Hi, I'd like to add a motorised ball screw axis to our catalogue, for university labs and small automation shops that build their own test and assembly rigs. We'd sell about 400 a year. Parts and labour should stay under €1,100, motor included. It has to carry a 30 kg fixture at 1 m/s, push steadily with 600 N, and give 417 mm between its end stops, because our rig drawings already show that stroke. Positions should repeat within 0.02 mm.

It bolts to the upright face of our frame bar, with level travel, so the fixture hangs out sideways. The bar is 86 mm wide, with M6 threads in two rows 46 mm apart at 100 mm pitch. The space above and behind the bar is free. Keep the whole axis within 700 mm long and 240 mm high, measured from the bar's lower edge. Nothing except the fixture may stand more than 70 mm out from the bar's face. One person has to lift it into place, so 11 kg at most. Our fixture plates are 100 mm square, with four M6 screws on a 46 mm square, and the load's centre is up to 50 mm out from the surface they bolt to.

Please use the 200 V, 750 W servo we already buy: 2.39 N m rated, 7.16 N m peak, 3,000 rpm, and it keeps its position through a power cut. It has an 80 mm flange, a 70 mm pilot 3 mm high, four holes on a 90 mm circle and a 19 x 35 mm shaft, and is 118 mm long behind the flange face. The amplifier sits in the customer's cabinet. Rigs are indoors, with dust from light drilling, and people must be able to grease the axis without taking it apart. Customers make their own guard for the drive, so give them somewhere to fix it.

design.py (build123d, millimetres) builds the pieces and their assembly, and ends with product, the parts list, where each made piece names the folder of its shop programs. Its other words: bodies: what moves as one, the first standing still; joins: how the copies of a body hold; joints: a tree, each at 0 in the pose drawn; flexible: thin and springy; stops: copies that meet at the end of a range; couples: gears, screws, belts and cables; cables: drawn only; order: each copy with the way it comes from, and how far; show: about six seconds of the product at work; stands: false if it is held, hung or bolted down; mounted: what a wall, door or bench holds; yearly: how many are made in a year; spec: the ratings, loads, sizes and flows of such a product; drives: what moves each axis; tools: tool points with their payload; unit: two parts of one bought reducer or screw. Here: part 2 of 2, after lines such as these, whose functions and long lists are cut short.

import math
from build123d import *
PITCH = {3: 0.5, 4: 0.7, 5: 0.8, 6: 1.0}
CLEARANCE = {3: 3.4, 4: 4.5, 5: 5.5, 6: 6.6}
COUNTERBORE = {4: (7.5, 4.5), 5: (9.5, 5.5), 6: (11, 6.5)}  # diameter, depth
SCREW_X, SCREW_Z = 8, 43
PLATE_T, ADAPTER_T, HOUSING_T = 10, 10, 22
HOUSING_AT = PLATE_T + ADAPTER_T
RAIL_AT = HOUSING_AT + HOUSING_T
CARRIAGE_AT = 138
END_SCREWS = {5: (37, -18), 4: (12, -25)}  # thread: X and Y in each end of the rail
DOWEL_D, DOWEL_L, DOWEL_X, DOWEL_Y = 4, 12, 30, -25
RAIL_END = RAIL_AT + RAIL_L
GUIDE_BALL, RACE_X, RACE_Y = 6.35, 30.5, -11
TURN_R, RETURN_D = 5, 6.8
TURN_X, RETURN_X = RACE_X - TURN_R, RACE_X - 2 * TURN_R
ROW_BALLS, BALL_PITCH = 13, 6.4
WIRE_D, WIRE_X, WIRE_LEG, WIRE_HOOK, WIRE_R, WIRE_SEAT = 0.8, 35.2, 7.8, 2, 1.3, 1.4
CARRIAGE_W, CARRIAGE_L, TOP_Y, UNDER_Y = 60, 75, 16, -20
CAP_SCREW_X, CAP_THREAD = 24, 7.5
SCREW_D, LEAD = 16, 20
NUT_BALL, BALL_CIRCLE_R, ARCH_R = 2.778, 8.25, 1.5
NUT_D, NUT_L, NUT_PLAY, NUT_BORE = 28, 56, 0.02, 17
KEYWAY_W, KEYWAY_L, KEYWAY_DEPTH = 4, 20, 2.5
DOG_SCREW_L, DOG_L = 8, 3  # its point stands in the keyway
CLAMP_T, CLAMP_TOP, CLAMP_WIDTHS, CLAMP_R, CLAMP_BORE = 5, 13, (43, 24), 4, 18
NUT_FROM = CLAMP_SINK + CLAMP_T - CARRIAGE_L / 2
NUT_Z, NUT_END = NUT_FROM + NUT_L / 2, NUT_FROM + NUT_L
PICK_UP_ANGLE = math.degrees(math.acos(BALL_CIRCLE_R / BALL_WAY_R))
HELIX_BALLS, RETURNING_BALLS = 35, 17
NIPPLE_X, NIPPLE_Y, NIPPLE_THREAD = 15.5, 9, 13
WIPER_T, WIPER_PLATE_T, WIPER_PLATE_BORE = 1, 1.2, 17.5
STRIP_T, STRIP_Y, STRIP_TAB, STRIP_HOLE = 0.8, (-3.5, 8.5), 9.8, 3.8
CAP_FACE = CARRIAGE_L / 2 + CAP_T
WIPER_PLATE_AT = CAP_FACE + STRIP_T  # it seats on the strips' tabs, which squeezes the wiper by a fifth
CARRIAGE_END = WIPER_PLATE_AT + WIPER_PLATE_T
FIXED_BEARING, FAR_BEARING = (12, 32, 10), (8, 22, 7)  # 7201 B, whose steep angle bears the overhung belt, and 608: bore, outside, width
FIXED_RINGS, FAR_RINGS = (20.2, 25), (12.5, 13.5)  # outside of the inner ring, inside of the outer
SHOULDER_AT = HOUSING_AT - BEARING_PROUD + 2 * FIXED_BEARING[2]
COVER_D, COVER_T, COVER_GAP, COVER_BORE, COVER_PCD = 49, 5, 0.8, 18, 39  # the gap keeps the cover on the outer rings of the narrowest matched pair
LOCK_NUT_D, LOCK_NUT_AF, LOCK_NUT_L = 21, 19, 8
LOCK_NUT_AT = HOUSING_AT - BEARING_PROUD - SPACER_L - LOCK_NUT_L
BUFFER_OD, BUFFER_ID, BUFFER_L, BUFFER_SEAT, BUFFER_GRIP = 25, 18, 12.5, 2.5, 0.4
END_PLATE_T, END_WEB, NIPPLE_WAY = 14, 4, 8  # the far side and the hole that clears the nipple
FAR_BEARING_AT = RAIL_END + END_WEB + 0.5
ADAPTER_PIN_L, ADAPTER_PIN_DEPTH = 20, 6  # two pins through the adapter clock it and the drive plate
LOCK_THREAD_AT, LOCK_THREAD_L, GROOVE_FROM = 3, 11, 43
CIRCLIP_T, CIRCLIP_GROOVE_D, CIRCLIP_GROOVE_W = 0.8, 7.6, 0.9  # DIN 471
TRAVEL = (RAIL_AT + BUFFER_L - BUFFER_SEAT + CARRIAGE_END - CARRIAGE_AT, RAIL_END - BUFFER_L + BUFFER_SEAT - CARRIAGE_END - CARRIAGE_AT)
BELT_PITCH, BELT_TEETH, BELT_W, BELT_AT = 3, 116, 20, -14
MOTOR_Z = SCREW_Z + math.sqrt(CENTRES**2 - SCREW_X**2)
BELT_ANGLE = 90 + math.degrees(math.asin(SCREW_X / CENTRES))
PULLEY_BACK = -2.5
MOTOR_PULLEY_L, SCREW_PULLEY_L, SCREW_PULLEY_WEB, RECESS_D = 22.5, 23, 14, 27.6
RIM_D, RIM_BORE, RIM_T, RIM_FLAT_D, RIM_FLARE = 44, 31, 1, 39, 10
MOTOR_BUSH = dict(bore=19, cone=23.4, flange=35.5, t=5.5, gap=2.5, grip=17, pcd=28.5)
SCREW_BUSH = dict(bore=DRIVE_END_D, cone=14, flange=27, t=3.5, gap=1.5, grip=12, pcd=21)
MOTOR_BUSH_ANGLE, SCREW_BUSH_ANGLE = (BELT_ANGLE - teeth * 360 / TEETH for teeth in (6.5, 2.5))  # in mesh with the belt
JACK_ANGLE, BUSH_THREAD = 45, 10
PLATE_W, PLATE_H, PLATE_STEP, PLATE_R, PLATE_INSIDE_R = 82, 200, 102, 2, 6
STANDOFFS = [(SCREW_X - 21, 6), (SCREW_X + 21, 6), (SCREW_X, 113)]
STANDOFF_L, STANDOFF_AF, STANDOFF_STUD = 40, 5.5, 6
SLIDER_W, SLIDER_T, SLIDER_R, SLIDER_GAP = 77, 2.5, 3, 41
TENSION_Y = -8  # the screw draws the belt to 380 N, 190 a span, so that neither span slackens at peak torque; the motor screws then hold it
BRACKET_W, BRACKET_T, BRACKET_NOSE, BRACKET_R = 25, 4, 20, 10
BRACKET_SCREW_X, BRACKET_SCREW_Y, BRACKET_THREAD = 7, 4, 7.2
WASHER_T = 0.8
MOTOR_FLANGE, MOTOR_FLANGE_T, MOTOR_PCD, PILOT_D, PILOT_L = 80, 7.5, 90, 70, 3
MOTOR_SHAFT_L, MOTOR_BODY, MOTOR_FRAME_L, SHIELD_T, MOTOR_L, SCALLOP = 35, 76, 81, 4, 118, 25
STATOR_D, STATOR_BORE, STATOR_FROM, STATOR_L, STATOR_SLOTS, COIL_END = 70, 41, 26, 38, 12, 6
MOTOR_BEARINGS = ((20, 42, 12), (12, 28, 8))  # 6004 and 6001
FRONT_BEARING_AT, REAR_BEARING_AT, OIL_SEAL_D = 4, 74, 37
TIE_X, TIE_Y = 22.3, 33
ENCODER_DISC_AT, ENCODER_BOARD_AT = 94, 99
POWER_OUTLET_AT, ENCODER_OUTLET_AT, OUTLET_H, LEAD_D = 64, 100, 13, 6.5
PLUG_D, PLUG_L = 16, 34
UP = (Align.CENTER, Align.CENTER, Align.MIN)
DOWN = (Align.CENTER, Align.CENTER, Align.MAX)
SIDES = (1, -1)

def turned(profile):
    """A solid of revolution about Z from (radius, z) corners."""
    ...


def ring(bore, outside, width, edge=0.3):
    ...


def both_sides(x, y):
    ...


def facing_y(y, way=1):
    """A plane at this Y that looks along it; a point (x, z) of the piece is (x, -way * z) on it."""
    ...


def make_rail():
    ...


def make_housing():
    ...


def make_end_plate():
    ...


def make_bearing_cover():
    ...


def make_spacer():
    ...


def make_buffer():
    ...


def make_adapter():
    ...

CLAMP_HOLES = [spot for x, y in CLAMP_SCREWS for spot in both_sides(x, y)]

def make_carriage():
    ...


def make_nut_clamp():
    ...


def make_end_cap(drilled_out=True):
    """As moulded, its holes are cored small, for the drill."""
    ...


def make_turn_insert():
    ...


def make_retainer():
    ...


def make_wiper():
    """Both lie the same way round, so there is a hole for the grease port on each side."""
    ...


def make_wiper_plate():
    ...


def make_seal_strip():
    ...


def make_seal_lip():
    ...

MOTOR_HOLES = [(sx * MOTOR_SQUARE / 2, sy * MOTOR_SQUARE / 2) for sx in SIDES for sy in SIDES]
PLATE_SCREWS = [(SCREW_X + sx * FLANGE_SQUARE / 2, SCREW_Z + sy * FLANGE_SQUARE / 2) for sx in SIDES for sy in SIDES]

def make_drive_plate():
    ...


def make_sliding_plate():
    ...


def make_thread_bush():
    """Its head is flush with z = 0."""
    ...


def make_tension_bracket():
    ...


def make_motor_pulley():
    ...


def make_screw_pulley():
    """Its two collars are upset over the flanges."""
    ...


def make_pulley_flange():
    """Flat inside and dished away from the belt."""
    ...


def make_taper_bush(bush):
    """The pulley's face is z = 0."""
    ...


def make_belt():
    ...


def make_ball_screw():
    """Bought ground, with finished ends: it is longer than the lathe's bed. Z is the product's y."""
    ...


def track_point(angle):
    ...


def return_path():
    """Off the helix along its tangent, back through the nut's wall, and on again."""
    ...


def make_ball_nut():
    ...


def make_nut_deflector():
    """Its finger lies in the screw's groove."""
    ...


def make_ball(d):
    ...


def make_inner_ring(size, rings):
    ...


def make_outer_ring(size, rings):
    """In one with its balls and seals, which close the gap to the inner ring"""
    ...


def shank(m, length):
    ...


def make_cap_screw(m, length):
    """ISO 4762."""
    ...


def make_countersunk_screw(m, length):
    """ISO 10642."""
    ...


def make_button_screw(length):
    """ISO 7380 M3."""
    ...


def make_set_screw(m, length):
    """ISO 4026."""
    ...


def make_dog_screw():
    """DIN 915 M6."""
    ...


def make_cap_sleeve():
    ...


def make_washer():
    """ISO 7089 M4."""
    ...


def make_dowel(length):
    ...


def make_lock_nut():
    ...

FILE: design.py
def make_circlip():
    inner, lug_x = CIRCLIP_GROOVE_D / 2, 2.1
    with BuildPart() as clip:
        with BuildSketch():
            with Locations((0, 0.3)):
                Circle(inner + 1.2)
            with Locations(both_sides(lug_x, -0.6 * inner)):
                Rectangle(2.4, inner + 3.2, align=(Align.CENTER, Align.MAX))
            Circle(inner + 3.2, mode=Mode.INTERSECT)
            Circle(inner, mode=Mode.SUBTRACT)
            Rectangle(1.8, 3 * inner, align=(Align.CENTER, Align.MAX), mode=Mode.SUBTRACT)
            with Locations(both_sides(lug_x, -5.4)):
                Circle(0.6, mode=Mode.SUBTRACT)
        extrude(amount=CIRCLIP_T)
    return clip.part


def make_standoff():
    with BuildPart() as standoff:
        Cylinder(0.59 * STANDOFF_AF, STANDOFF_L, align=UP)
        chamfer(standoff.edges().filter_by(GeomType.CIRCLE), 0.4)
        with BuildSketch():
            RegularPolygon(STANDOFF_AF / 2, 6, major_radius=False, rotation=30)
        extrude(amount=STANDOFF_L, mode=Mode.INTERSECT)
        with Locations((0, 0, STANDOFF_L)):
            Hole(3 / 2, STANDOFF_STUD)
        add(turned([*shank(3, STANDOFF_STUD), (1.5, -0.75), (1.2, -0.75), (1.2, 0), (0, 0)]))
    return standoff.part


def make_nipple():
    """DIN 71412 A head on a long M6 thread."""
    with BuildPart() as nipple:
        add(turned([*shank(6, NIPPLE_THREAD), (3, 3), (2.45, 4.4), (2.45, 5.8), (3.25, 6.8), (3.25, 7.9), (1.6, 10.5), (0, 10.5)]))
        with BuildSketch():
            RegularPolygon(3.5, 6, major_radius=False, rotation=30)
        extrude(amount=3)
        with Locations((0, 0, -NIPPLE_THREAD)):
            Cylinder(1.25, NIPPLE_THREAD + 3, align=UP, mode=Mode.SUBTRACT)
    return nipple.part


# The servo motor, one bought unit. Z runs back from the flange's face; its leads leave toward +X.

def motor_section():
    with BuildSketch() as section:
        Rectangle(MOTOR_BODY, MOTOR_BODY)
        with GridLocations(MOTOR_BODY, MOTOR_BODY, 2, 2):
            RectangleRounded(MOTOR_BODY - 2 * SCALLOP, MOTOR_BODY - 2 * SCALLOP, 7, mode=Mode.SUBTRACT)
        fillet([v for v in section.vertices() if max(abs(v.X), abs(v.Y)) > MOTOR_BODY / 2 - 0.01], 4)
    return section.sketch


TIE_SCREWS = [(sx * TIE_X, sy * TIE_Y) for sx in SIDES for sy in SIDES]


def make_motor_frame():
    front = MOTOR_BEARINGS[0]
    seat_end = FRONT_BEARING_AT + front[2]
    with BuildPart() as frame:
        with BuildSketch():
            RectangleRounded(MOTOR_FLANGE, MOTOR_FLANGE, 5)
        extrude(amount=MOTOR_FLANGE_T)
        extrude(motor_section(), amount=MOTOR_FRAME_L)
        Cylinder(PILOT_D / 2, PILOT_L, align=DOWN)
        add(turned([(0, -PILOT_L), (OIL_SEAL_D / 2, -PILOT_L), (OIL_SEAL_D / 2, FRONT_BEARING_AT), (front[1] / 2, FRONT_BEARING_AT), (front[1] / 2, seat_end),
                    (STATOR_D / 2, seat_end), (STATOR_D / 2, MOTOR_FRAME_L), (0, MOTOR_FRAME_L)]), mode=Mode.SUBTRACT)
        with Locations(MOTOR_HOLES):
            Hole(6 / 2)
        with Locations((-MOTOR_FLANGE / 2, 20, 0)):  # notch for levering it off
            Box(6, 8, 8, mode=Mode.SUBTRACT)
        with Locations((0, 0, MOTOR_FRAME_L)), Locations(TIE_SCREWS):
            Hole(3 / 2, 8)
    return frame.part


def make_oil_seal():
    with BuildPart() as seal, Locations((0, 0, 0.5 - PILOT_L)):
        add(ring(MOTOR_BEARINGS[0][0] + 0.1, OIL_SEAL_D, 6))
    return seal.part


def stator_slots():
    with BuildSketch() as slots:
        Circle(STATOR_D / 2 - 4)
        Circle(STATOR_BORE / 2 + 1.5, mode=Mode.SUBTRACT)
        with PolarLocations(STATOR_D / 4, STATOR_SLOTS):
            Rectangle(STATOR_D / 2, 6, mode=Mode.SUBTRACT)
    return slots.sketch


def make_motor_stator():
    with BuildPart() as stator:
        with BuildSketch(Plane.XY.offset(STATOR_FROM)):
            Circle(STATOR_D / 2)
            Circle(STATOR_BORE / 2, mode=Mode.SUBTRACT)
            add(stator_slots(), mode=Mode.SUBTRACT)
        extrude(amount=STATOR_L)
    return stator.part


def make_motor_winding():
    with BuildPart() as winding:
        extrude(Pos(0, 0, STATOR_FROM) * stator_slots(), amount=STATOR_L)
        with Locations((0, 0, STATOR_FROM - COIL_END), (0, 0, STATOR_FROM + STATOR_L)):
            add(ring(STATOR_BORE + 2, STATOR_D - 7, COIL_END, 0.4))
    return winding.part


def make_motor_rotor():
    shaft, front, rear, core = MOTOR_BUSH["bore"] / 2, MOTOR_BEARINGS[0][0] / 2, MOTOR_BEARINGS[1][0] / 2, STATOR_BORE / 2 - 0.5
    shoulder, tail = FRONT_BEARING_AT + MOTOR_BEARINGS[0][2], REAR_BEARING_AT + MOTOR_BEARINGS[1][2] + 4
    return turned([(0, 12 - MOTOR_SHAFT_L), (2.1, 11 - MOTOR_SHAFT_L), (2.1, -MOTOR_SHAFT_L), (shaft - 1, -MOTOR_SHAFT_L), (shaft, 1 - MOTOR_SHAFT_L), (shaft, -PILOT_L),
                   (front, -PILOT_L), (front, shoulder), (front + 2, shoulder), (front + 2, STATOR_FROM), (core, STATOR_FROM), (core, STATOR_FROM + STATOR_L),
                   (rear + 2, STATOR_FROM + STATOR_L), (rear + 2, REAR_BEARING_AT), (rear, REAR_BEARING_AT), (rear, tail), (4, tail), (4, ENCODER_DISC_AT + 1), (0, ENCODER_DISC_AT + 1)])


def make_motor_bearing(k):
    bore, outside, width = MOTOR_BEARINGS[k]
    with BuildPart() as bearing, Locations((0, 0, (FRONT_BEARING_AT, REAR_BEARING_AT)[k])):
        add(ring(bore + 0.05, outside, width))
    return bearing.part


def make_wave_washer():
    _, outside, width = MOTOR_BEARINGS[1]
    with BuildPart() as washer, Locations((0, 0, REAR_BEARING_AT + width)):
        add(ring(outside - 6, outside - 0.4, 1, 0.1))
    return washer.part


def make_motor_shield():
    _, outside, width = MOTOR_BEARINGS[1]
    back = MOTOR_FRAME_L + SHIELD_T
    with BuildPart() as shield:
        with BuildSketch(Plane.XY.offset(MOTOR_FRAME_L)):
            RectangleRounded(2 * SCALLOP + 1, MOTOR_BODY - 3, 2)
            RectangleRounded(MOTOR_BODY, 32, 1)
            Circle(STATOR_D / 2 + 1)
        extrude(amount=SHIELD_T)
        with Locations((0, 0, MOTOR_FRAME_L)):
            Cylinder(STATOR_D / 2, 3, align=DOWN)
            Cylinder(outside / 2 + 4, MOTOR_FRAME_L - REAR_BEARING_AT, align=DOWN)
        Cylinder(outside / 2, REAR_BEARING_AT + width + 1, align=UP, mode=Mode.SUBTRACT)
        Hole(8)
        with Locations(TIE_SCREWS):
            Hole(CLEARANCE[3] / 2)
        with Locations((0, 0, back)), PolarLocations(23, 3):  # posts of the encoder board
            Cylinder(2.5, ENCODER_BOARD_AT - back, align=UP)
    return shield.part


def make_encoder_disc():
    return turned([(4, ENCODER_DISC_AT - 6), (7, ENCODER_DISC_AT - 6), (7, ENCODER_DISC_AT), (18, ENCODER_DISC_AT), (18, ENCODER_DISC_AT + 1), (4, ENCODER_DISC_AT + 1)])


def make_encoder_board():
    with BuildPart() as board:
        with Locations((0, 0, ENCODER_BOARD_AT)):
            Cylinder(27, 1.6, align=UP)
            with Locations((-14, 0)):  # read head
                Box(8, 10, 3, align=DOWN)
            with Locations((0, 0, 1.6)):  # processor
                Box(10, 10, 1.4, align=UP)
            with Locations((20, 0, 1.6)):  # socket of the lead
                Box(6, 14, 5, align=UP)
    return board.part


def motor_cap_section():
    half = MOTOR_BODY / 2
    corner = [(half, 20), (31, 20), (27.5, 23.5), (27.5, 26), (26, 27.5), (23.5, 27.5), (19, 31), (19, half)]
    with BuildSketch() as section:
        Polygon(*[(sx * x, sy * y) for sx, sy in ((1, 1), (-1, 1), (-1, -1), (1, -1)) for x, y in corner[::sx * sy]], align=None)
        fillet([v for v in section.vertices() if max(abs(v.X), abs(v.Y)) > half - 0.01], 2.5)
        fillet([v for v in section.vertices() if abs(max(abs(v.X), abs(v.Y)) - 31) < 0.01], 4)
    return section.sketch


def make_motor_cap():
    front = MOTOR_FRAME_L + SHIELD_T
    with BuildPart() as cap:
        extrude(Pos(0, 0, MOTOR_FRAME_L) * motor_cap_section(), amount=MOTOR_L - MOTOR_FRAME_L)
        Box(MOTOR_FLANGE, MOTOR_BODY - 3, front, align=UP, mode=Mode.SUBTRACT)
        Cylinder(32, MOTOR_L - 2.5, align=UP, mode=Mode.SUBTRACT)
    return cap.part


def make_motor_outlet():
    """Moulded elbow of a lead, on the motor's side; the lead leaves downward."""
    with BuildPart() as outlet:
        with BuildSketch(Plane.YZ):
            RectangleRounded(24, 18, 3)
        extrude(amount=OUTLET_H)
        chamfer(outlet.edges().group_by(Axis.X)[-1], 1.5)
        with Locations(facing_y(-12, -1)), Locations((OUTLET_H / 2, 0)):
            Cone(5.5, 4.5, 8, align=UP)
    return outlet.part


def make_plug(pins):
    """Round plug with a key; the lead enters at z = 0."""
    with BuildPart() as plug:
        add(turned([(0, 0), (4.5, 0), (6.5, 10), (6.5, PLUG_L - 12), (PLUG_D / 2, PLUG_L - 12), (PLUG_D / 2, PLUG_L), (6, PLUG_L), (6, PLUG_L - 8), (0, PLUG_L - 8)]))
        with Locations((0, 0, PLUG_L - 8)):
            with PolarLocations(3.3, pins, start_angle=180 / pins):
                Cylinder(0.6, 6, align=UP)
            with Locations((6, 0)):
                Box(2, 1.5, 8, align=UP)
    return plug.part


# Places

def on_axis(y):
    return Location(Plane(origin=(SCREW_X, y, SCREW_Z), x_dir=(0, 0, 1), z_dir=(0, 1, 0)))


def on_plate(x, y, z, angle=0):
    return Pos(x, y, z) * Rot(90, 0, 0) * Rot(0, 0, angle)


ABOUT_FACE = Rot(0, 180, 0)
SLIDE = on_axis(CARRIAGE_AT)
SLIDE_ENDS = (SLIDE * ABOUT_FACE, SLIDE)
NUT = SLIDE * Pos(0, 0, NUT_Z)
CLAMP = SLIDE * Pos(0, 0, NUT_FROM) * ABOUT_FACE
MOTOR = Location(Plane(origin=(0, PLATE_T, MOTOR_Z), x_dir=(-1, 0, 0), z_dir=(0, 1, 0)))
MOTOR_PULLEY = on_plate(0, PULLEY_BACK, MOTOR_Z, MOTOR_BUSH_ANGLE)
SCREW_PULLEY = on_plate(SCREW_X, PULLEY_BACK, SCREW_Z, SCREW_BUSH_ANGLE)
BRACKET = Pos(0, 0, PLATE_H)
ROW = [BALL_PITCH * (k - (ROW_BALLS - 1) / 2) for k in range(ROW_BALLS)]
POWER_PLUG_AT, ENCODER_PLUG_AT = (-76, 140, PLUG_D / 2), (-100, 160, PLUG_D / 2)


def nut_ball_places():
    reach, path = 360 - PICK_UP_ANGLE, return_path()
    loaded = [track_point(reach * (2 * k / (HELIX_BALLS - 1) - 1)) for k in range(HELIX_BALLS)]
    returning = [path @ ((k + 1) / (RETURNING_BALLS + 1)) for k in range(RETURNING_BALLS)]
    return [NUT * Pos(point) for point in loaded + returning]


def bush_screws(pulley, face, bush):
    return [pulley * Rot(0, 0, 90 * k) * Pos(bush["pcd"] / 2, 0, face + bush["gap"] + bush["t"]) for k in range(4)]


def support_screws(face, m):
    return [face * Pos(x, y, -COUNTERBORE[m][1]) for x, y in both_sides(*END_SCREWS[m])]


if __name__ == "__main__":
    guide_ball, nut_ball = make_ball(GUIDE_BALL), make_ball(NUT_BALL)
    end_cap, turn_insert, wiper, wiper_plate = make_end_cap(), make_turn_insert(), make_wiper(), make_wiper_plate()
    retainer, seal_strip, seal_lip, cap_sleeve = make_retainer(), make_seal_strip(), make_seal_lip(), make_cap_sleeve()
    dowel, adapter_pin, deflector = make_dowel(DOWEL_L), make_dowel(ADAPTER_PIN_L), make_nut_deflector()
    buffer, pulley_flange, standoff, outlet = make_buffer(), make_pulley_flange(), make_standoff(), make_motor_outlet()
    inner_ring, outer_ring = make_inner_ring(FIXED_BEARING, FIXED_RINGS), make_outer_ring(FIXED_BEARING, FIXED_RINGS)
    m3x12, m3x16, m4x20, m4x25 = make_cap_screw(3, 12), make_cap_screw(3, 16), make_cap_screw(4, 20), make_cap_screw(4, 25)
    m5x20, m5x25, sunk_m3, sunk_m4 = make_cap_screw(5, 20), make_cap_screw(5, 25), make_countersunk_screw(3, 10), make_countersunk_screw(4, 10)
    button_20, sunk_m3x12, thread_bush = make_button_screw(20), make_countersunk_screw(3, 12), make_thread_bush()
    housing_face, end_face = on_axis(HOUSING_AT) * ABOUT_FACE, on_axis(RAIL_END + END_PLATE_T)
    pair = [on_axis(SHOULDER_AT - k * FIXED_BEARING[2]) for k in (1, 2)]
    assembly = Compound(children=[
        on_axis(RAIL_AT) * make_rail(),  # Rail-1
        on_axis(HOUSING_AT) * make_housing(),  # Bearing housing-1
        on_axis(RAIL_END) * make_end_plate(),  # End plate-1
        *[on_axis(y - DOWEL_L / 2) * Pos(spot) * dowel for y in (RAIL_AT, RAIL_END) for spot in both_sides(DOWEL_X, DOWEL_Y)],  # Dowel
        *[place * m5x25 for place in support_screws(housing_face, 5)],  # Housing screw M5
        *[place * m4x25 for place in support_screws(housing_face, 4)],  # Housing screw M4
        *[place * m5x20 for place in support_screws(end_face, 5)],  # End screw M5
        *[place * m4x20 for place in support_screws(end_face, 4)],  # End screw M4
        *[on_axis(y) * buffer for y in (RAIL_AT - BUFFER_SEAT, RAIL_END + BUFFER_SEAT - BUFFER_L)],  # Buffer
        *[place * outer_ring for place in pair],  # Fixed bearing outer ring
        *[place * inner_ring for place in pair],  # Fixed bearing inner ring
        housing_face * Pos(0, 0, COVER_GAP) * make_bearing_cover(),  # Bearing cover-1
        *[housing_face * Rot(0, 0, 90 * k) * Pos(COVER_PCD / 2, 0, COVER_GAP + COVER_T - 0.04) * sunk_m3x12 for k in range(4)],  # Cover screw
        on_axis(FAR_BEARING_AT) * make_outer_ring(FAR_BEARING, FAR_RINGS),  # Far bearing outer ring-1
        on_axis(FAR_BEARING_AT) * make_inner_ring(FAR_BEARING, FAR_RINGS),  # Far bearing inner ring-1
        on_axis(FAR_BEARING_AT + FAR_BEARING[2] + 0.05) * make_circlip(),  # Circlip-1
        on_axis(0) * make_ball_screw(),  # Ball screw-1
        on_axis(LOCK_NUT_AT + LOCK_NUT_L) * make_spacer(),  # Spacer-1
        on_axis(LOCK_NUT_AT) * make_lock_nut(),  # Lock nut-1
        on_axis(LOCK_NUT_AT + LOCK_NUT_L / 2) * Rot(0, 90, 0) * Pos(0, 0, FIXED_BEARING[0] / 2 + 4) * make_set_screw(3, 4),  # Lock nut set screw-1
        SLIDE * make_carriage(),  # Carriage-1
        NUT * make_ball_nut(),  # Ball nut-1
        *[place * deflector for place in (NUT * ABOUT_FACE, NUT)],  # Nut deflector
        *[place * nut_ball for place in nut_ball_places()],  # Nut ball
        NUT * Rot(90, 0, 0) * Pos(0, 0, NUT_D / 2 - KEYWAY_DEPTH + DOG_SCREW_L) * make_dog_screw(),  # Nut key screw-1
        CLAMP * make_nut_clamp(),  # Nut clamp-1
        *[CLAMP * Pos(x, y, CLAMP_T - 0.04) * sunk_m3 for x, y in CLAMP_HOLES],  # Nut clamp screw
        *[SLIDE * Pos(side * x, RACE_Y, z) * guide_ball for x in (RETURN_X, RACE_X) for side in SIDES for z in ROW],  # Guide ball
        *[end * Pos(side * TURN_X, RACE_Y, CARRIAGE_L / 2 + TURN_R) * guide_ball for end in SLIDE_ENDS for side in SIDES],  # Guide ball
        *[end * Pos(side * TURN_X, RACE_Y, CARRIAGE_L / 2) * turn_insert for end in SLIDE_ENDS for side in SIDES],  # Turn insert
        *[end * Pos(0, 0, CARRIAGE_L / 2) * end_cap for end in SLIDE_ENDS],  # End cap
        *[end * Pos(side * CAP_SCREW_X, 0, CARRIAGE_L / 2) * cap_sleeve for end in SLIDE_ENDS for side in SIDES],  # Cap sleeve
        *[end * Pos(WIRE_X, RACE_Y) * retainer for end in SLIDE_ENDS],  # Ball retainer
        *[end * seal_strip for end in SLIDE_ENDS],  # Seal strip
        *[end * Pos(CARRIAGE_W / 2 + STRIP_T, 0) * seal_lip for end in SLIDE_ENDS],  # Seal lip
        *[SLIDE * Pos(0, 0, z) * wiper for z in (-CAP_FACE - WIPER_T, CAP_FACE)],  # Wiper
        *[end * Pos(0, 0, WIPER_PLATE_AT) * wiper_plate for end in SLIDE_ENDS],  # Wiper plate
        *[end * Pos(side * CAP_SCREW_X, 0, CARRIAGE_END) * button_20 for end in SLIDE_ENDS for side in SIDES],  # End cap screw
        SLIDE_ENDS[0] * Pos(NIPPLE_X, NIPPLE_Y, CARRIAGE_END) * make_set_screw(6, 12),  # Grease plug-1
        SLIDE_ENDS[1] * Pos(NIPPLE_X, NIPPLE_Y, CARRIAGE_END) * make_nipple(),  # Grease nipple-1
        on_axis(PLATE_T) * make_adapter(),  # Adapter plate-1
        *[on_axis(PLATE_T + (ADAPTER_T - ADAPTER_PIN_L) / 2) * Pos(spot) * adapter_pin for spot in both_sides(DOWEL_X, DOWEL_Y)],  # Adapter pin
        on_plate(0, 0, 0) * make_drive_plate(),  # Drive plate-1
        *[on_plate(x, COUNTERBORE[5][1], z) * m5x25 for x, z in PLATE_SCREWS],  # Drive plate screw
        *[on_plate(x, 0, z) * standoff for x, z in STANDOFFS],  # Standoff
        on_plate(0, 0, MOTOR_Z) * make_sliding_plate(),  # Sliding plate-1
        *[on_plate(x, -SLIDER_T, MOTOR_Z + z) * thread_bush for x, z in MOTOR_HOLES],  # Thread bush
        *[MOTOR * Pos(x, y, MOTOR_FLANGE_T) * m5x20 for x, y in MOTOR_HOLES],  # Motor screw
        BRACKET * make_tension_bracket(),  # Tension bracket-1
        *[BRACKET * Pos(x, y, BRACKET_T - 0.07) * sunk_m4 for x, y in both_sides(BRACKET_SCREW_X, BRACKET_SCREW_Y)],  # Bracket screw
        BRACKET * Pos(0, TENSION_Y, BRACKET_T) * make_washer(),  # Washer-1
        BRACKET * Pos(0, TENSION_Y, BRACKET_T + WASHER_T) * m4x20,  # Tension screw-1
        MOTOR * make_motor_frame(),  # Motor frame-1
        MOTOR * make_motor_stator(),  # Motor stator-1
        MOTOR * make_motor_winding(),  # Motor winding-1
        MOTOR * make_motor_rotor(),  # Motor rotor-1
        MOTOR * make_oil_seal(),  # Motor oil seal-1
        MOTOR * make_motor_bearing(0),  # Motor front bearing-1
        MOTOR * make_motor_bearing(1),  # Motor rear bearing-1
        MOTOR * make_wave_washer(),  # Motor wave washer-1
        MOTOR * make_motor_shield(),  # Motor end shield-1
        *[MOTOR * Pos(x, y, MOTOR_FRAME_L + SHIELD_T) * m3x12 for x, y in TIE_SCREWS],  # Motor tie screw
        MOTOR * make_encoder_disc(),  # Encoder disc-1
        MOTOR * make_encoder_board(),  # Encoder board-1
        MOTOR * make_motor_cap(),  # Motor cap-1
        *[MOTOR * Pos(MOTOR_BODY / 2, 0, z) * outlet for z in (POWER_OUTLET_AT, ENCODER_OUTLET_AT)],  # Motor outlet
        Pos(POWER_PLUG_AT) * Rot(-90, 0, 0) * make_plug(4),  # Power plug-1
        Pos(ENCODER_PLUG_AT) * Rot(-90, 0, 0) * make_plug(6),  # Encoder plug-1
        MOTOR_PULLEY * make_motor_pulley(),  # Motor pulley-1
        MOTOR_PULLEY * Pos(0, 0, MOTOR_PULLEY_L) * make_taper_bush(MOTOR_BUSH),  # Motor bush-1
        *[place * m3x16 for place in bush_screws(MOTOR_PULLEY, MOTOR_PULLEY_L, MOTOR_BUSH)],  # Motor bush screw
        SCREW_PULLEY * make_screw_pulley(),  # Screw pulley-1
        *[SCREW_PULLEY * face * pulley_flange for face in (Pos(0, 0, RIM_T) * ABOUT_FACE, Pos(0, 0, SCREW_PULLEY_L - RIM_T))],  # Pulley flange
        SCREW_PULLEY * Pos(0, 0, SCREW_PULLEY_WEB) * make_taper_bush(SCREW_BUSH),  # Screw bush-1
        *[place * m3x12 for place in bush_screws(SCREW_PULLEY, SCREW_PULLEY_WEB, SCREW_BUSH)],  # Screw bush screw
        on_plate(SCREW_X, BELT_AT, SCREW_Z, BELT_ANGLE) * make_belt(),  # Timing belt-1
    ])


def copies(name, last, first=1):
    return [f"{name}-{k}" for k in range(first, last + 1)]


def made(folder, material, finish, **more):
    return {"folder": folder, "material": material, "finish": finish, **more}


def thread(male, d, pitch, start, end):
    return {"male": male, "d": d, "pitch": pitch, "from": start, "to": end}


def bush_threads(bush, top, bottom):
    r = bush["pcd"] / 2
    return [thread(False, 3, PITCH[3], [x, y, top], [x, y, bottom]) for x, y in ((r, 0), (0, r), (-r, 0), (0, -r))]


def unit(name, material, finish, grams, **more):
    return {"bought": name, "material": material, "finish": finish, "grams": grams, **more}


BALL_SCREW = "ground ball screw 16 x 20, right hand, C5, with finished ends and its matched cylindrical end-deflector nut 28 x 56"
MOTOR_PULLEY_UNIT = "keyless timing pulley 3GT, 40 teeth, 20 mm belt, bore 19, with taper bush, steel"
SCREW_PULLEY_UNIT = "keyless timing pulley 3GT, 40 teeth, 20 mm belt, bore 10, flanged, with taper bush, steel"
SERVO = "AC servo motor 80 mm, 750 W, 200 V, 4.1 A, 2.39 N m, 3000 rpm, with battery-less multi-turn absolute encoder and leads"
MOTOR_PARTS = {  # material, finish, grams
    "Motor frame": ("aluminium", "#d4d4d0 paint", 480), "Motor stator": ("steel", "grey steel", 520), "Motor winding": ("copper", "copper", 390),
    "Motor rotor": ("steel", "dark steel", 560), "Motor oil seal": ("rubber NBR", "black rubber", 8), "Motor front bearing": ("bearing steel", "bright steel", 69),
    "Motor rear bearing": ("bearing steel", "bright steel", 22), "Motor wave washer": ("spring steel", "blackened steel", 1), "Motor end shield": ("aluminium", "aluminium", 85),
    "Motor tie screw": ("steel", "zinc steel", 1), "Encoder disc": ("stainless steel", "stainless steel", 9), "Encoder board": ("FR4", "green plastic", 10),
    "Motor cap": ("PBT-GF30 V0", "black plastic", 70), "Motor outlet": ("PBT-GF30 V0", "black plastic", 8)}
MOTOR_COPIES = [*(f"{name}-1" for name in MOTOR_PARTS), *copies("Motor tie screw", 4, 2), "Motor outlet-2"]
ANGULAR = "angular contact ball bearing 7201 B, 12 x 32 x 10, 40 degrees, sealed, matched back to back"
BLACK, ANODISED, GREY_ZINC = "blackened steel", "#1c1d20 anodised", "#62625e zinc"
NUT_COPIES = ["Ball nut-1", *copies("Nut deflector", 2), *copies("Nut ball", HELIX_BALLS + RETURNING_BALLS)]
RETURN_BALLS = [copies("Guide ball", (k + 1) * ROW_BALLS, k * ROW_BALLS + 1) for k in (0, 1)]
LOADED_BALLS = [copies("Guide ball", (k + 1) * ROW_BALLS, k * ROW_BALLS + 1) for k in (2, 3)]
TURNING_BALLS = [copies("Guide ball", 4 * ROW_BALLS + k + 1, 4 * ROW_BALLS + k) for k in (1, 3)]
FRONT, BACK, ABOVE, BELOW, BASE_SIDE = [0, -1, 0], [0, 1, 0], [0, 0, 1], [0, 0, -1], [-1, 0, 0]
ON_SCREW, ON_MOTOR = [SCREW_X, CARRIAGE_AT, SCREW_Z], [0, PLATE_T, MOTOR_Z]
OUTLET_X, OUTLET_Z = -(MOTOR_BODY + OUTLET_H) / 2, MOTOR_Z - 20
RATED_TORQUE, PEAK_TORQUE, TOP_RPM, EFFICIENCY = 2.39, 7.16, 3000, 0.85
THRUST = 2 * math.pi * 1000 / LEAD * EFFICIENCY  # N for each N m


def put(names, way, travel, **more):
    return {"put": [names] if isinstance(names, str) else names, "from": way, "travel": travel, **more}


def cap_group(k, inside):
    return {"group": f"cap {k}", "steps": [{"put": [f"End cap-{k}"]}, put(copies("Cap sleeve", 2 * k, 2 * k - 1), inside, 20),
                                           put(TURNING_BALLS[k - 1], inside, 20), put(copies("Turn insert", 2 * k, 2 * k - 1), inside, 20)]}


def load_row(row, way, wire):
    """With this side of the carriage up: the end balls are rolled in under the scoops, the others laid between them."""
    ends = [{"put": [ball], "path": [[0, inward * BALL_PITCH, 0], [15 * v for v in way]]} for ball, inward in ((row[0], 1), (row[-1], -1))]
    return [*ends, put(row[1:-1:2], way, 15), put(row[2:-1:2], way, 15), put(wire, way, 20)]

def seal_end(k, way, travel):
    return [put(f"Wiper-{k}", way, travel), put(f"Wiper plate-{k}", way, travel), put(copies("End cap screw", 2 * k, 2 * k - 1), way, 30)]


product = {
    "name": "U-rail ball screw axis 86 with folded belt drive",
    "yearly": 400,
    "pieces": {
        "Rail": made("rail", "steel C45", BLACK),
        "Bearing housing": made("bearing_housing", "aluminium 6061-T6", ANODISED),
        "End plate": made("end_plate", "aluminium 6061-T6", "aluminium"),
        "Bearing cover": made("bearing_cover", "free-cutting steel 11SMnPb30", BLACK),
        "Spacer": made("spacer", "steel C45", BLACK),
        "Buffer": made("buffer", "TPU", "black rubber"),
        "Carriage": made("carriage", "case-hardening steel 16MnCr5", "ground steel"),
        "Nut clamp": made("nut_clamp", "structural steel S355", BLACK),
        "Turn insert": made("turn_insert", "acetal (POM)", "black plastic"),
        "End cap": made("end_cap", "acetal (POM)", "black plastic"),
        "Ball retainer": made("ball_retainer", "stainless steel 304", "stainless steel", flexible=True),  # hard-drawn wire, sprung over the caps
        "Seal strip": made("seal_strip", "steel DC01", "#a89a5c zinc"),
        "Seal lip": made("seal_lip", "rubber NBR", "black rubber"),
        "Wiper": made("wiper", "rubber NBR", "black rubber"),
        "Wiper plate": made("wiper_plate", "steel DC01", BLACK),
        "Adapter plate": made("adapter_plate", "aluminium 6061-T6", ANODISED),
        "Drive plate": made("drive_plate", "aluminium 6061-T6", ANODISED),
        "Sliding plate": made("sliding_plate", "structural steel S355", GREY_ZINC),  # cold-forming sheet S355MC to EN 10149-2, which takes the tab's tight bend
        "Thread bush": made("thread_bush", "steel C45", GREY_ZINC),
        "Tension bracket": made("tension_bracket", "mild steel S235", BLACK),
        "Motor pulley": unit(MOTOR_PULLEY_UNIT, "steel", "nickel", 113, threads=bush_threads(MOTOR_BUSH, MOTOR_PULLEY_L, MOTOR_PULLEY_L - BUSH_THREAD)),
        "Motor bush": unit(MOTOR_PULLEY_UNIT, "steel", "nickel", 44),
        "Screw pulley": unit(SCREW_PULLEY_UNIT, "steel", "nickel", 123, threads=bush_threads(SCREW_BUSH, SCREW_PULLEY_WEB, 0)),
        "Pulley flange": unit(SCREW_PULLEY_UNIT, "steel", "nickel", 6),
        "Screw bush": unit(SCREW_PULLEY_UNIT, "steel", "nickel", 18),
        "Ball screw": unit(BALL_SCREW, "bearing steel", "bright steel", 885, threads=[thread(True, FIXED_BEARING[0], 1, [0, 0, LOCK_THREAD_AT], [0, 0, LOCK_THREAD_AT + LOCK_THREAD_L])]),
        "Ball nut": unit(BALL_SCREW, "bearing steel", "ground steel", 150),
        "Nut deflector": unit(BALL_SCREW, "PA6-GF30", "black plastic", 1),
        "Nut ball": unit(BALL_SCREW, "bearing steel", "bright steel", 0.09),
        "Nut key screw": unit("dog point set screw DIN 915 M6 x 8, point 4 x 3", "steel", BLACK, 1.3, threads=[thread(True, 6, PITCH[6], [0, 0, 0], [0, 0, DOG_L - DOG_SCREW_L])]),
        "Nut clamp screw": {"bought": "ISO10642 M3x10", "finish": BLACK},
        "Cap sleeve": unit("compression limiter for M3, 5 x 3.4 x 12, steel", "steel", "zinc steel", 1),
        "Guide ball": {"bought": f"BALL {GUIDE_BALL}"},
        "Fixed bearing outer ring": {"bought": ANGULAR, "material": "bearing steel", "finish": "bright steel", "grams": 25},
        "Fixed bearing inner ring": {"bought": ANGULAR, "material": "bearing steel", "finish": "bright steel", "grams": 12},
        "Far bearing outer ring": {"bought": "BEARING 608"},
        "Far bearing inner ring": {"bought": "BEARING 608"},
        "Circlip": {"bought": "shaft circlip DIN 471 8 x 0.8, groove 7.6 x 0.9", "material": "spring steel", "finish": BLACK, "grams": 0.24, "flexible": True},
        "Lock nut": {"bought": "precision bearing lock nut M12 x 1, 19 across flats", "material": "steel", "finish": BLACK, "grams": 13,
                     "threads": [thread(False, FIXED_BEARING[0], 1, [0, 0, 0], [0, 0, LOCK_NUT_L]),
                                 thread(False, 3, PITCH[3], [LOCK_NUT_D / 2, 0, LOCK_NUT_L / 2], [FIXED_BEARING[0] / 2, 0, LOCK_NUT_L / 2])]},
        "Lock nut set screw": {"bought": "ISO4026 M3x4", "finish": BLACK},
        "Dowel": {"bought": f"ISO2338 {DOWEL_D}x{DOWEL_L}"},
        "Adapter pin": {"bought": f"ISO2338 {DOWEL_D}x{ADAPTER_PIN_L}"},
        "Housing screw M5": {"bought": "ISO4762 M5x25", "finish": BLACK},
        "Housing screw M4": {"bought": "ISO4762 M4x25", "finish": BLACK},
        "End screw M5": {"bought": "ISO4762 M5x20", "finish": BLACK},
        "End screw M4": {"bought": "ISO4762 M4x20", "finish": BLACK},
        "Cover screw": {"bought": "ISO10642 M3x12", "finish": BLACK},
        "End cap screw": {"bought": "ISO7380 M3x20", "finish": BLACK},
        "Grease plug": {"bought": "ISO4026 M6x12", "finish": BLACK},
        "Grease nipple": {"bought": "grease nipple M6 for linear guides, straight, DIN 71412 A head, long thread 13", "material": "zinc steel", "finish": "zinc steel", "grams": 4.3,
                          "threads": [thread(True, 6, PITCH[6], [0, 0, -NIPPLE_THREAD], [0, 0, 0])]},
        "Drive plate screw": {"bought": "ISO4762 M5x25", "finish": BLACK},
        "Standoff": {"bought": "male-female hexagon standoff M3 x 40 + 6, 5.5 across flats, steel", "material": "steel", "finish": "nickel", "grams": 8.2,
                     "threads": [thread(True, 3, PITCH[3], [0, 0, -0.75], [0, 0, -STANDOFF_STUD]), thread(False, 3, PITCH[3], [0, 0, STANDOFF_L], [0, 0, STANDOFF_L - STANDOFF_STUD])]},
        "Motor screw": {"bought": "ISO4762 M5x20", "finish": "zinc steel"},
        "Bracket screw": {"bought": "ISO10642 M4x10", "finish": BLACK},
        "Washer": {"bought": "ISO7089 M4", "finish": BLACK},
        "Tension screw": {"bought": "ISO4762 M4x20", "finish": BLACK},
        "Motor bush screw": {"bought": "ISO4762 M3x16", "finish": "nickel"},
        "Screw bush screw": {"bought": "ISO4762 M3x12", "finish": "nickel"},
        "Timing belt": {"bought": "timing belt 3GT, round-tooth 3 mm, 20 wide, endless, 348 long, 116 teeth", "material": "rubber", "finish": "black rubber", "grams": 17, "flexible": True},
        "Power plug": {"bought": "keyed servo power plug, 4 poles, 250 V 15 A", "material": "PA6", "finish": "black plastic", "grams": 18},
        "Encoder plug": {"bought": "keyed encoder plug, 6 poles, shielded", "material": "PA6", "finish": "black plastic", "grams": 18},
        **{name: {"bought": SERVO, "material": material, "finish": finish, "grams": grams} for name, (material, finish, grams) in MOTOR_PARTS.items()},
    },
    "bodies": {
        "frame": ["Rail-1"],
        "carriage": ["Carriage-1", *NUT_COPIES, *copies("Guide ball", 4 * ROW_BALLS + 4),
                     *(copy for name in ("Nut clamp screw", "Turn insert", "Cap sleeve", "End cap screw") for copy in copies(name, 4)),
                     *(copy for name in ("End cap", "Ball retainer", "Seal strip", "Seal lip", "Wiper", "Wiper plate") for copy in copies(name, 2)),
                     "Nut clamp-1", "Nut key screw-1", "Grease plug-1", "Grease nipple-1"],
        "screw": ["Ball screw-1", *copies("Fixed bearing inner ring", 2), "Far bearing inner ring-1", "Circlip-1", "Spacer-1", "Lock nut-1", "Lock nut set screw-1",
                  "Screw pulley-1", *copies("Pulley flange", 2), "Screw bush-1", *copies("Screw bush screw", 4)],
        "rotor": ["Motor rotor-1", "Encoder disc-1", "Motor pulley-1", "Motor bush-1", *copies("Motor bush screw", 4)],
    },
    # Every screw on the carriage and in the pulleys takes medium thread locker, and the grease plug sealant.
    "joins": [
        *([dowel, "Rail-1", "press"] for dowel in copies("Dowel", 4)),
        *([pin, "Adapter plate-1", "press"] for pin in copies("Adapter pin", 2)),
        *([sleeve, f"End cap-{k}", "press"] for k in (1, 2) for sleeve in copies("Cap sleeve", 2 * k, 2 * k - 1)),
        ["Buffer-1", "Bearing housing-1", "press"], ["Buffer-2", "End plate-1", "press"],
        *([f"Seal lip-{k}", f"Seal strip-{k}", "glue"] for k in (1, 2)),
        # Axial screws draw each slit cone into its pulley, which shuts it on the shaft.
        ["Screw bush-1", "Ball screw-1", "clamp"], ["Motor bush-1", "Motor rotor-1", "clamp"],
        *([bush, "Sliding plate-1", "press"] for bush in copies("Thread bush", 4)),
    ],
    # The motor also slides in its slots to tension the belt; it is clamped there and stands with the frame
    "joints": [
        {"name": "travel", "type": "slide", "on": "frame", "moves": "carriage", "at": ON_SCREW, "axis": BACK, "range": list(TRAVEL)},
        {"name": "screw", "type": "hinge", "on": "frame", "moves": "screw", "at": [SCREW_X, SHOULDER_AT, SCREW_Z], "axis": BACK},
        {"name": "motor", "type": "hinge", "on": "frame", "moves": "rotor", "at": ON_MOTOR, "axis": BACK},
    ],
    "stops": [{"joint": "travel", "at": TRAVEL[k], "between": [f"Wiper plate-{k + 1}", f"Buffer-{k + 1}"]} for k in (0, 1)],
    # The power runs from motor to belt, screw, nut and carriage; it is listed from the carriage back
    "couples": [
        {"follows": "screw", "drive": "travel", "ratio": -360 / LEAD, "between": ["Ball screw-1", "Ball nut-1"], "unit": True},
        {"follows": "motor", "drive": "screw", "between": ["Motor pulley-1", "Screw pulley-1"], "belt": "Timing belt-1"},
    ],
    "drives": [{"joint": "travel", "by": ["Motor stator-1", "Motor rotor-1"], "rated": round(RATED_TORQUE * THRUST), "peak": round(PEAK_TORQUE * THRUST),
                "speed": TOP_RPM / 60 * LEAD, "brake": False}],
    "tools": [{"on": "Carriage-1", "at": [SCREW_X + TOP_Y, CARRIAGE_AT, SCREW_Z], "payload_kg": 30}],
    # The servo amplifier (230 V supply, fuse, braking resistor, dynamic brake) stands in the user's cabinet. It gives:
    #   motor: three phases, 200 V, 4.1 A rated and 12.3 A peak, and earth to the frame, by the power lead (4 x 0.75 mm2) and its 15 A plug;
    #   encoder: 5 V, 0.2 A and the serial data pair, by the shielded encoder lead and its plug; it keeps its count of turns without power.
    # The emergency stop first brakes at peak torque (13 mm from full speed with the rated load) and then cuts the drive by safe torque off;
    # on a fault or a power cut the dynamic brake shorts the motor's phases.
    # There is no holding brake, fan or limit switch: the amplifier slows to travel limits set 3 short of the buffers, and trips on overload.
    # The axis works level; upright it needs a motor with a brake. The user's guard goes on the standoffs before it runs.
    "cables": [
        {"d": LEAD_D, "finish": "#303235 rubber", "through": [
            ["frame", [OUTLET_X, PLATE_T + POWER_OUTLET_AT, OUTLET_Z], BELOW], ["frame", [-72, 50, 44], [-0.5, -0.1, -0.85]],
            ["frame", [-80, 52, 28], [-0.35, 0.35, -0.85]], ["frame", [-88, 72, 9], [-0.15, 0.9, -0.4]], ["frame", POWER_PLUG_AT, BACK]]},
        {"d": LEAD_D, "finish": "#303235 rubber", "through": [
            ["frame", [OUTLET_X, PLATE_T + ENCODER_OUTLET_AT, OUTLET_Z], BELOW], ["frame", [-90, 72, 42], [-0.7, 0, -0.7]],
            ["frame", [-105, 78, 24], [-0.45, 0.5, -0.75]], ["frame", [-111, 98, 8], [-0.05, 0.95, -0.3]], ["frame", ENCODER_PLUG_AT, BACK]]},
    ],
    "order": [
        cap_group(1, BACK), cap_group(2, FRONT),
        *({"group": f"side seal {k}", "steps": [{"put": [f"Seal strip-{k}"]}, put(f"Seal lip-{k}", way, 10)]} for k, way in ((1, BELOW), (2, ABOVE))),
        {"group": "slide", "steps": [
            {"put": ["Carriage-1"]},
            put(["Ball screw-1", *NUT_COPIES], FRONT, 520),  # the nut stays on its screw
            put("Nut key screw-1", BASE_SIDE, 15), put("Nut clamp-1", FRONT, 140), put(copies("Nut clamp screw", 4), FRONT, 20),
            put("@cap 1", FRONT, 140), *(put(list(pair), BACK, 90) for pair in zip(*RETURN_BALLS)), put("@cap 2", BACK, 440),
            *load_row(LOADED_BALLS[0], ABOVE, "Ball retainer-2"), *load_row(LOADED_BALLS[1], BELOW, "Ball retainer-1"),
            put("@side seal 1", BELOW, 20), put("@side seal 2", ABOVE, 20),
            *seal_end(1, FRONT, 140), *seal_end(2, BACK, 440), put("Grease plug-1", FRONT, 20), put("Grease nipple-1", BACK, 20)]},
        {"group": "housing", "steps": [{"put": ["Bearing housing-1"]}, put("Buffer-1", BACK, 15)]},
        {"group": "end plate", "steps": [{"put": ["End plate-1"]}, put("Buffer-2", FRONT, 15)]},
        {"group": "adapter", "steps": [{"put": ["Adapter plate-1"]}, put(copies("Adapter pin", 2), FRONT, 20)]},
        {"group": "slider", "steps": [{"put": ["Sliding plate-1"]}, put(copies("Thread bush", 4), FRONT, 10)]},
        {"put": ["Rail-1"]},
        put(copies("Dowel", 2), FRONT, 15), put(copies("Dowel", 4, 3), BACK, 15),
        put("@slide", FRONT, 580),
        put("@housing", FRONT, 80), put(copies("Housing screw M5", 2) + copies("Housing screw M4", 2), FRONT, 35),
        *(put([f"Fixed bearing outer ring-{k}", f"Fixed bearing inner ring-{k}"], FRONT, 70) for k in (1, 2)),
        put("Bearing cover-1", FRONT, 55), put(copies("Cover screw", 4), FRONT, 20),
        put("Spacer-1", FRONT, 55), put("Lock nut-1", FRONT, 45), put("Lock nut set screw-1", ABOVE, 10),
        put("@end plate", BACK, 30), put(copies("End screw M5", 2) + copies("End screw M4", 2), BACK, 30),
        put(["Far bearing outer ring-1", "Far bearing inner ring-1"], BACK, 20), put("Circlip-1", BACK, 10),
        put("@adapter", FRONT, 50), put("Drive plate-1", FRONT, 45), put(copies("Drive plate screw", 4), FRONT, 35),
        put(MOTOR_COPIES, BACK, 45), put("@slider", FRONT, 35), put(copies("Motor screw", 4), BACK, 30),
        put("Tension bracket-1", ABOVE, 10), put(copies("Bracket screw", 2), ABOVE, 15), put("Washer-1", ABOVE, 10), put("Tension screw-1", ABOVE, 25),
        put(["Screw pulley-1", *copies("Pulley flange", 2), "Screw bush-1"], FRONT, 30), put(copies("Screw bush screw", 4), FRONT, 25),
        put("Timing belt-1", FRONT, 45),
        put(["Motor pulley-1", "Motor bush-1"], FRONT, 30), put(copies("Motor bush screw", 4), FRONT, 25),
        put(copies("Standoff", 3), FRONT, 15),
        put(["Power plug-1", "Encoder plug-1"], BASE_SIDE, 30),  # they come with the motor, on its leads
    ],
    "show": [{"move": {"travel": 375}, "seconds": 2}, {"move": {"travel": 170}, "seconds": 1.2}, {"move": {"travel": -30}, "seconds": 1.5}, {"move": {"travel": 0}, "seconds": 0.8}],
    "stands": False,
    "mounted": ["Rail-1"],
    "spec": {"grams": 10000,
             "volts": 200, "watts": 750,
             "work": [{"drive": "travel", "by": "motor", "out": "travel", "travel": TRAVEL[1] - TRAVEL[0], "newtons": 600, "rated": round(RATED_TORQUE * THRUST)}],
             "loads": [{"on": "Carriage-1", "newtons": 300, "way": BELOW}, {"on": "Carriage-1", "newtons": round(PEAK_TORQUE * THRUST), "way": BACK}]},
}
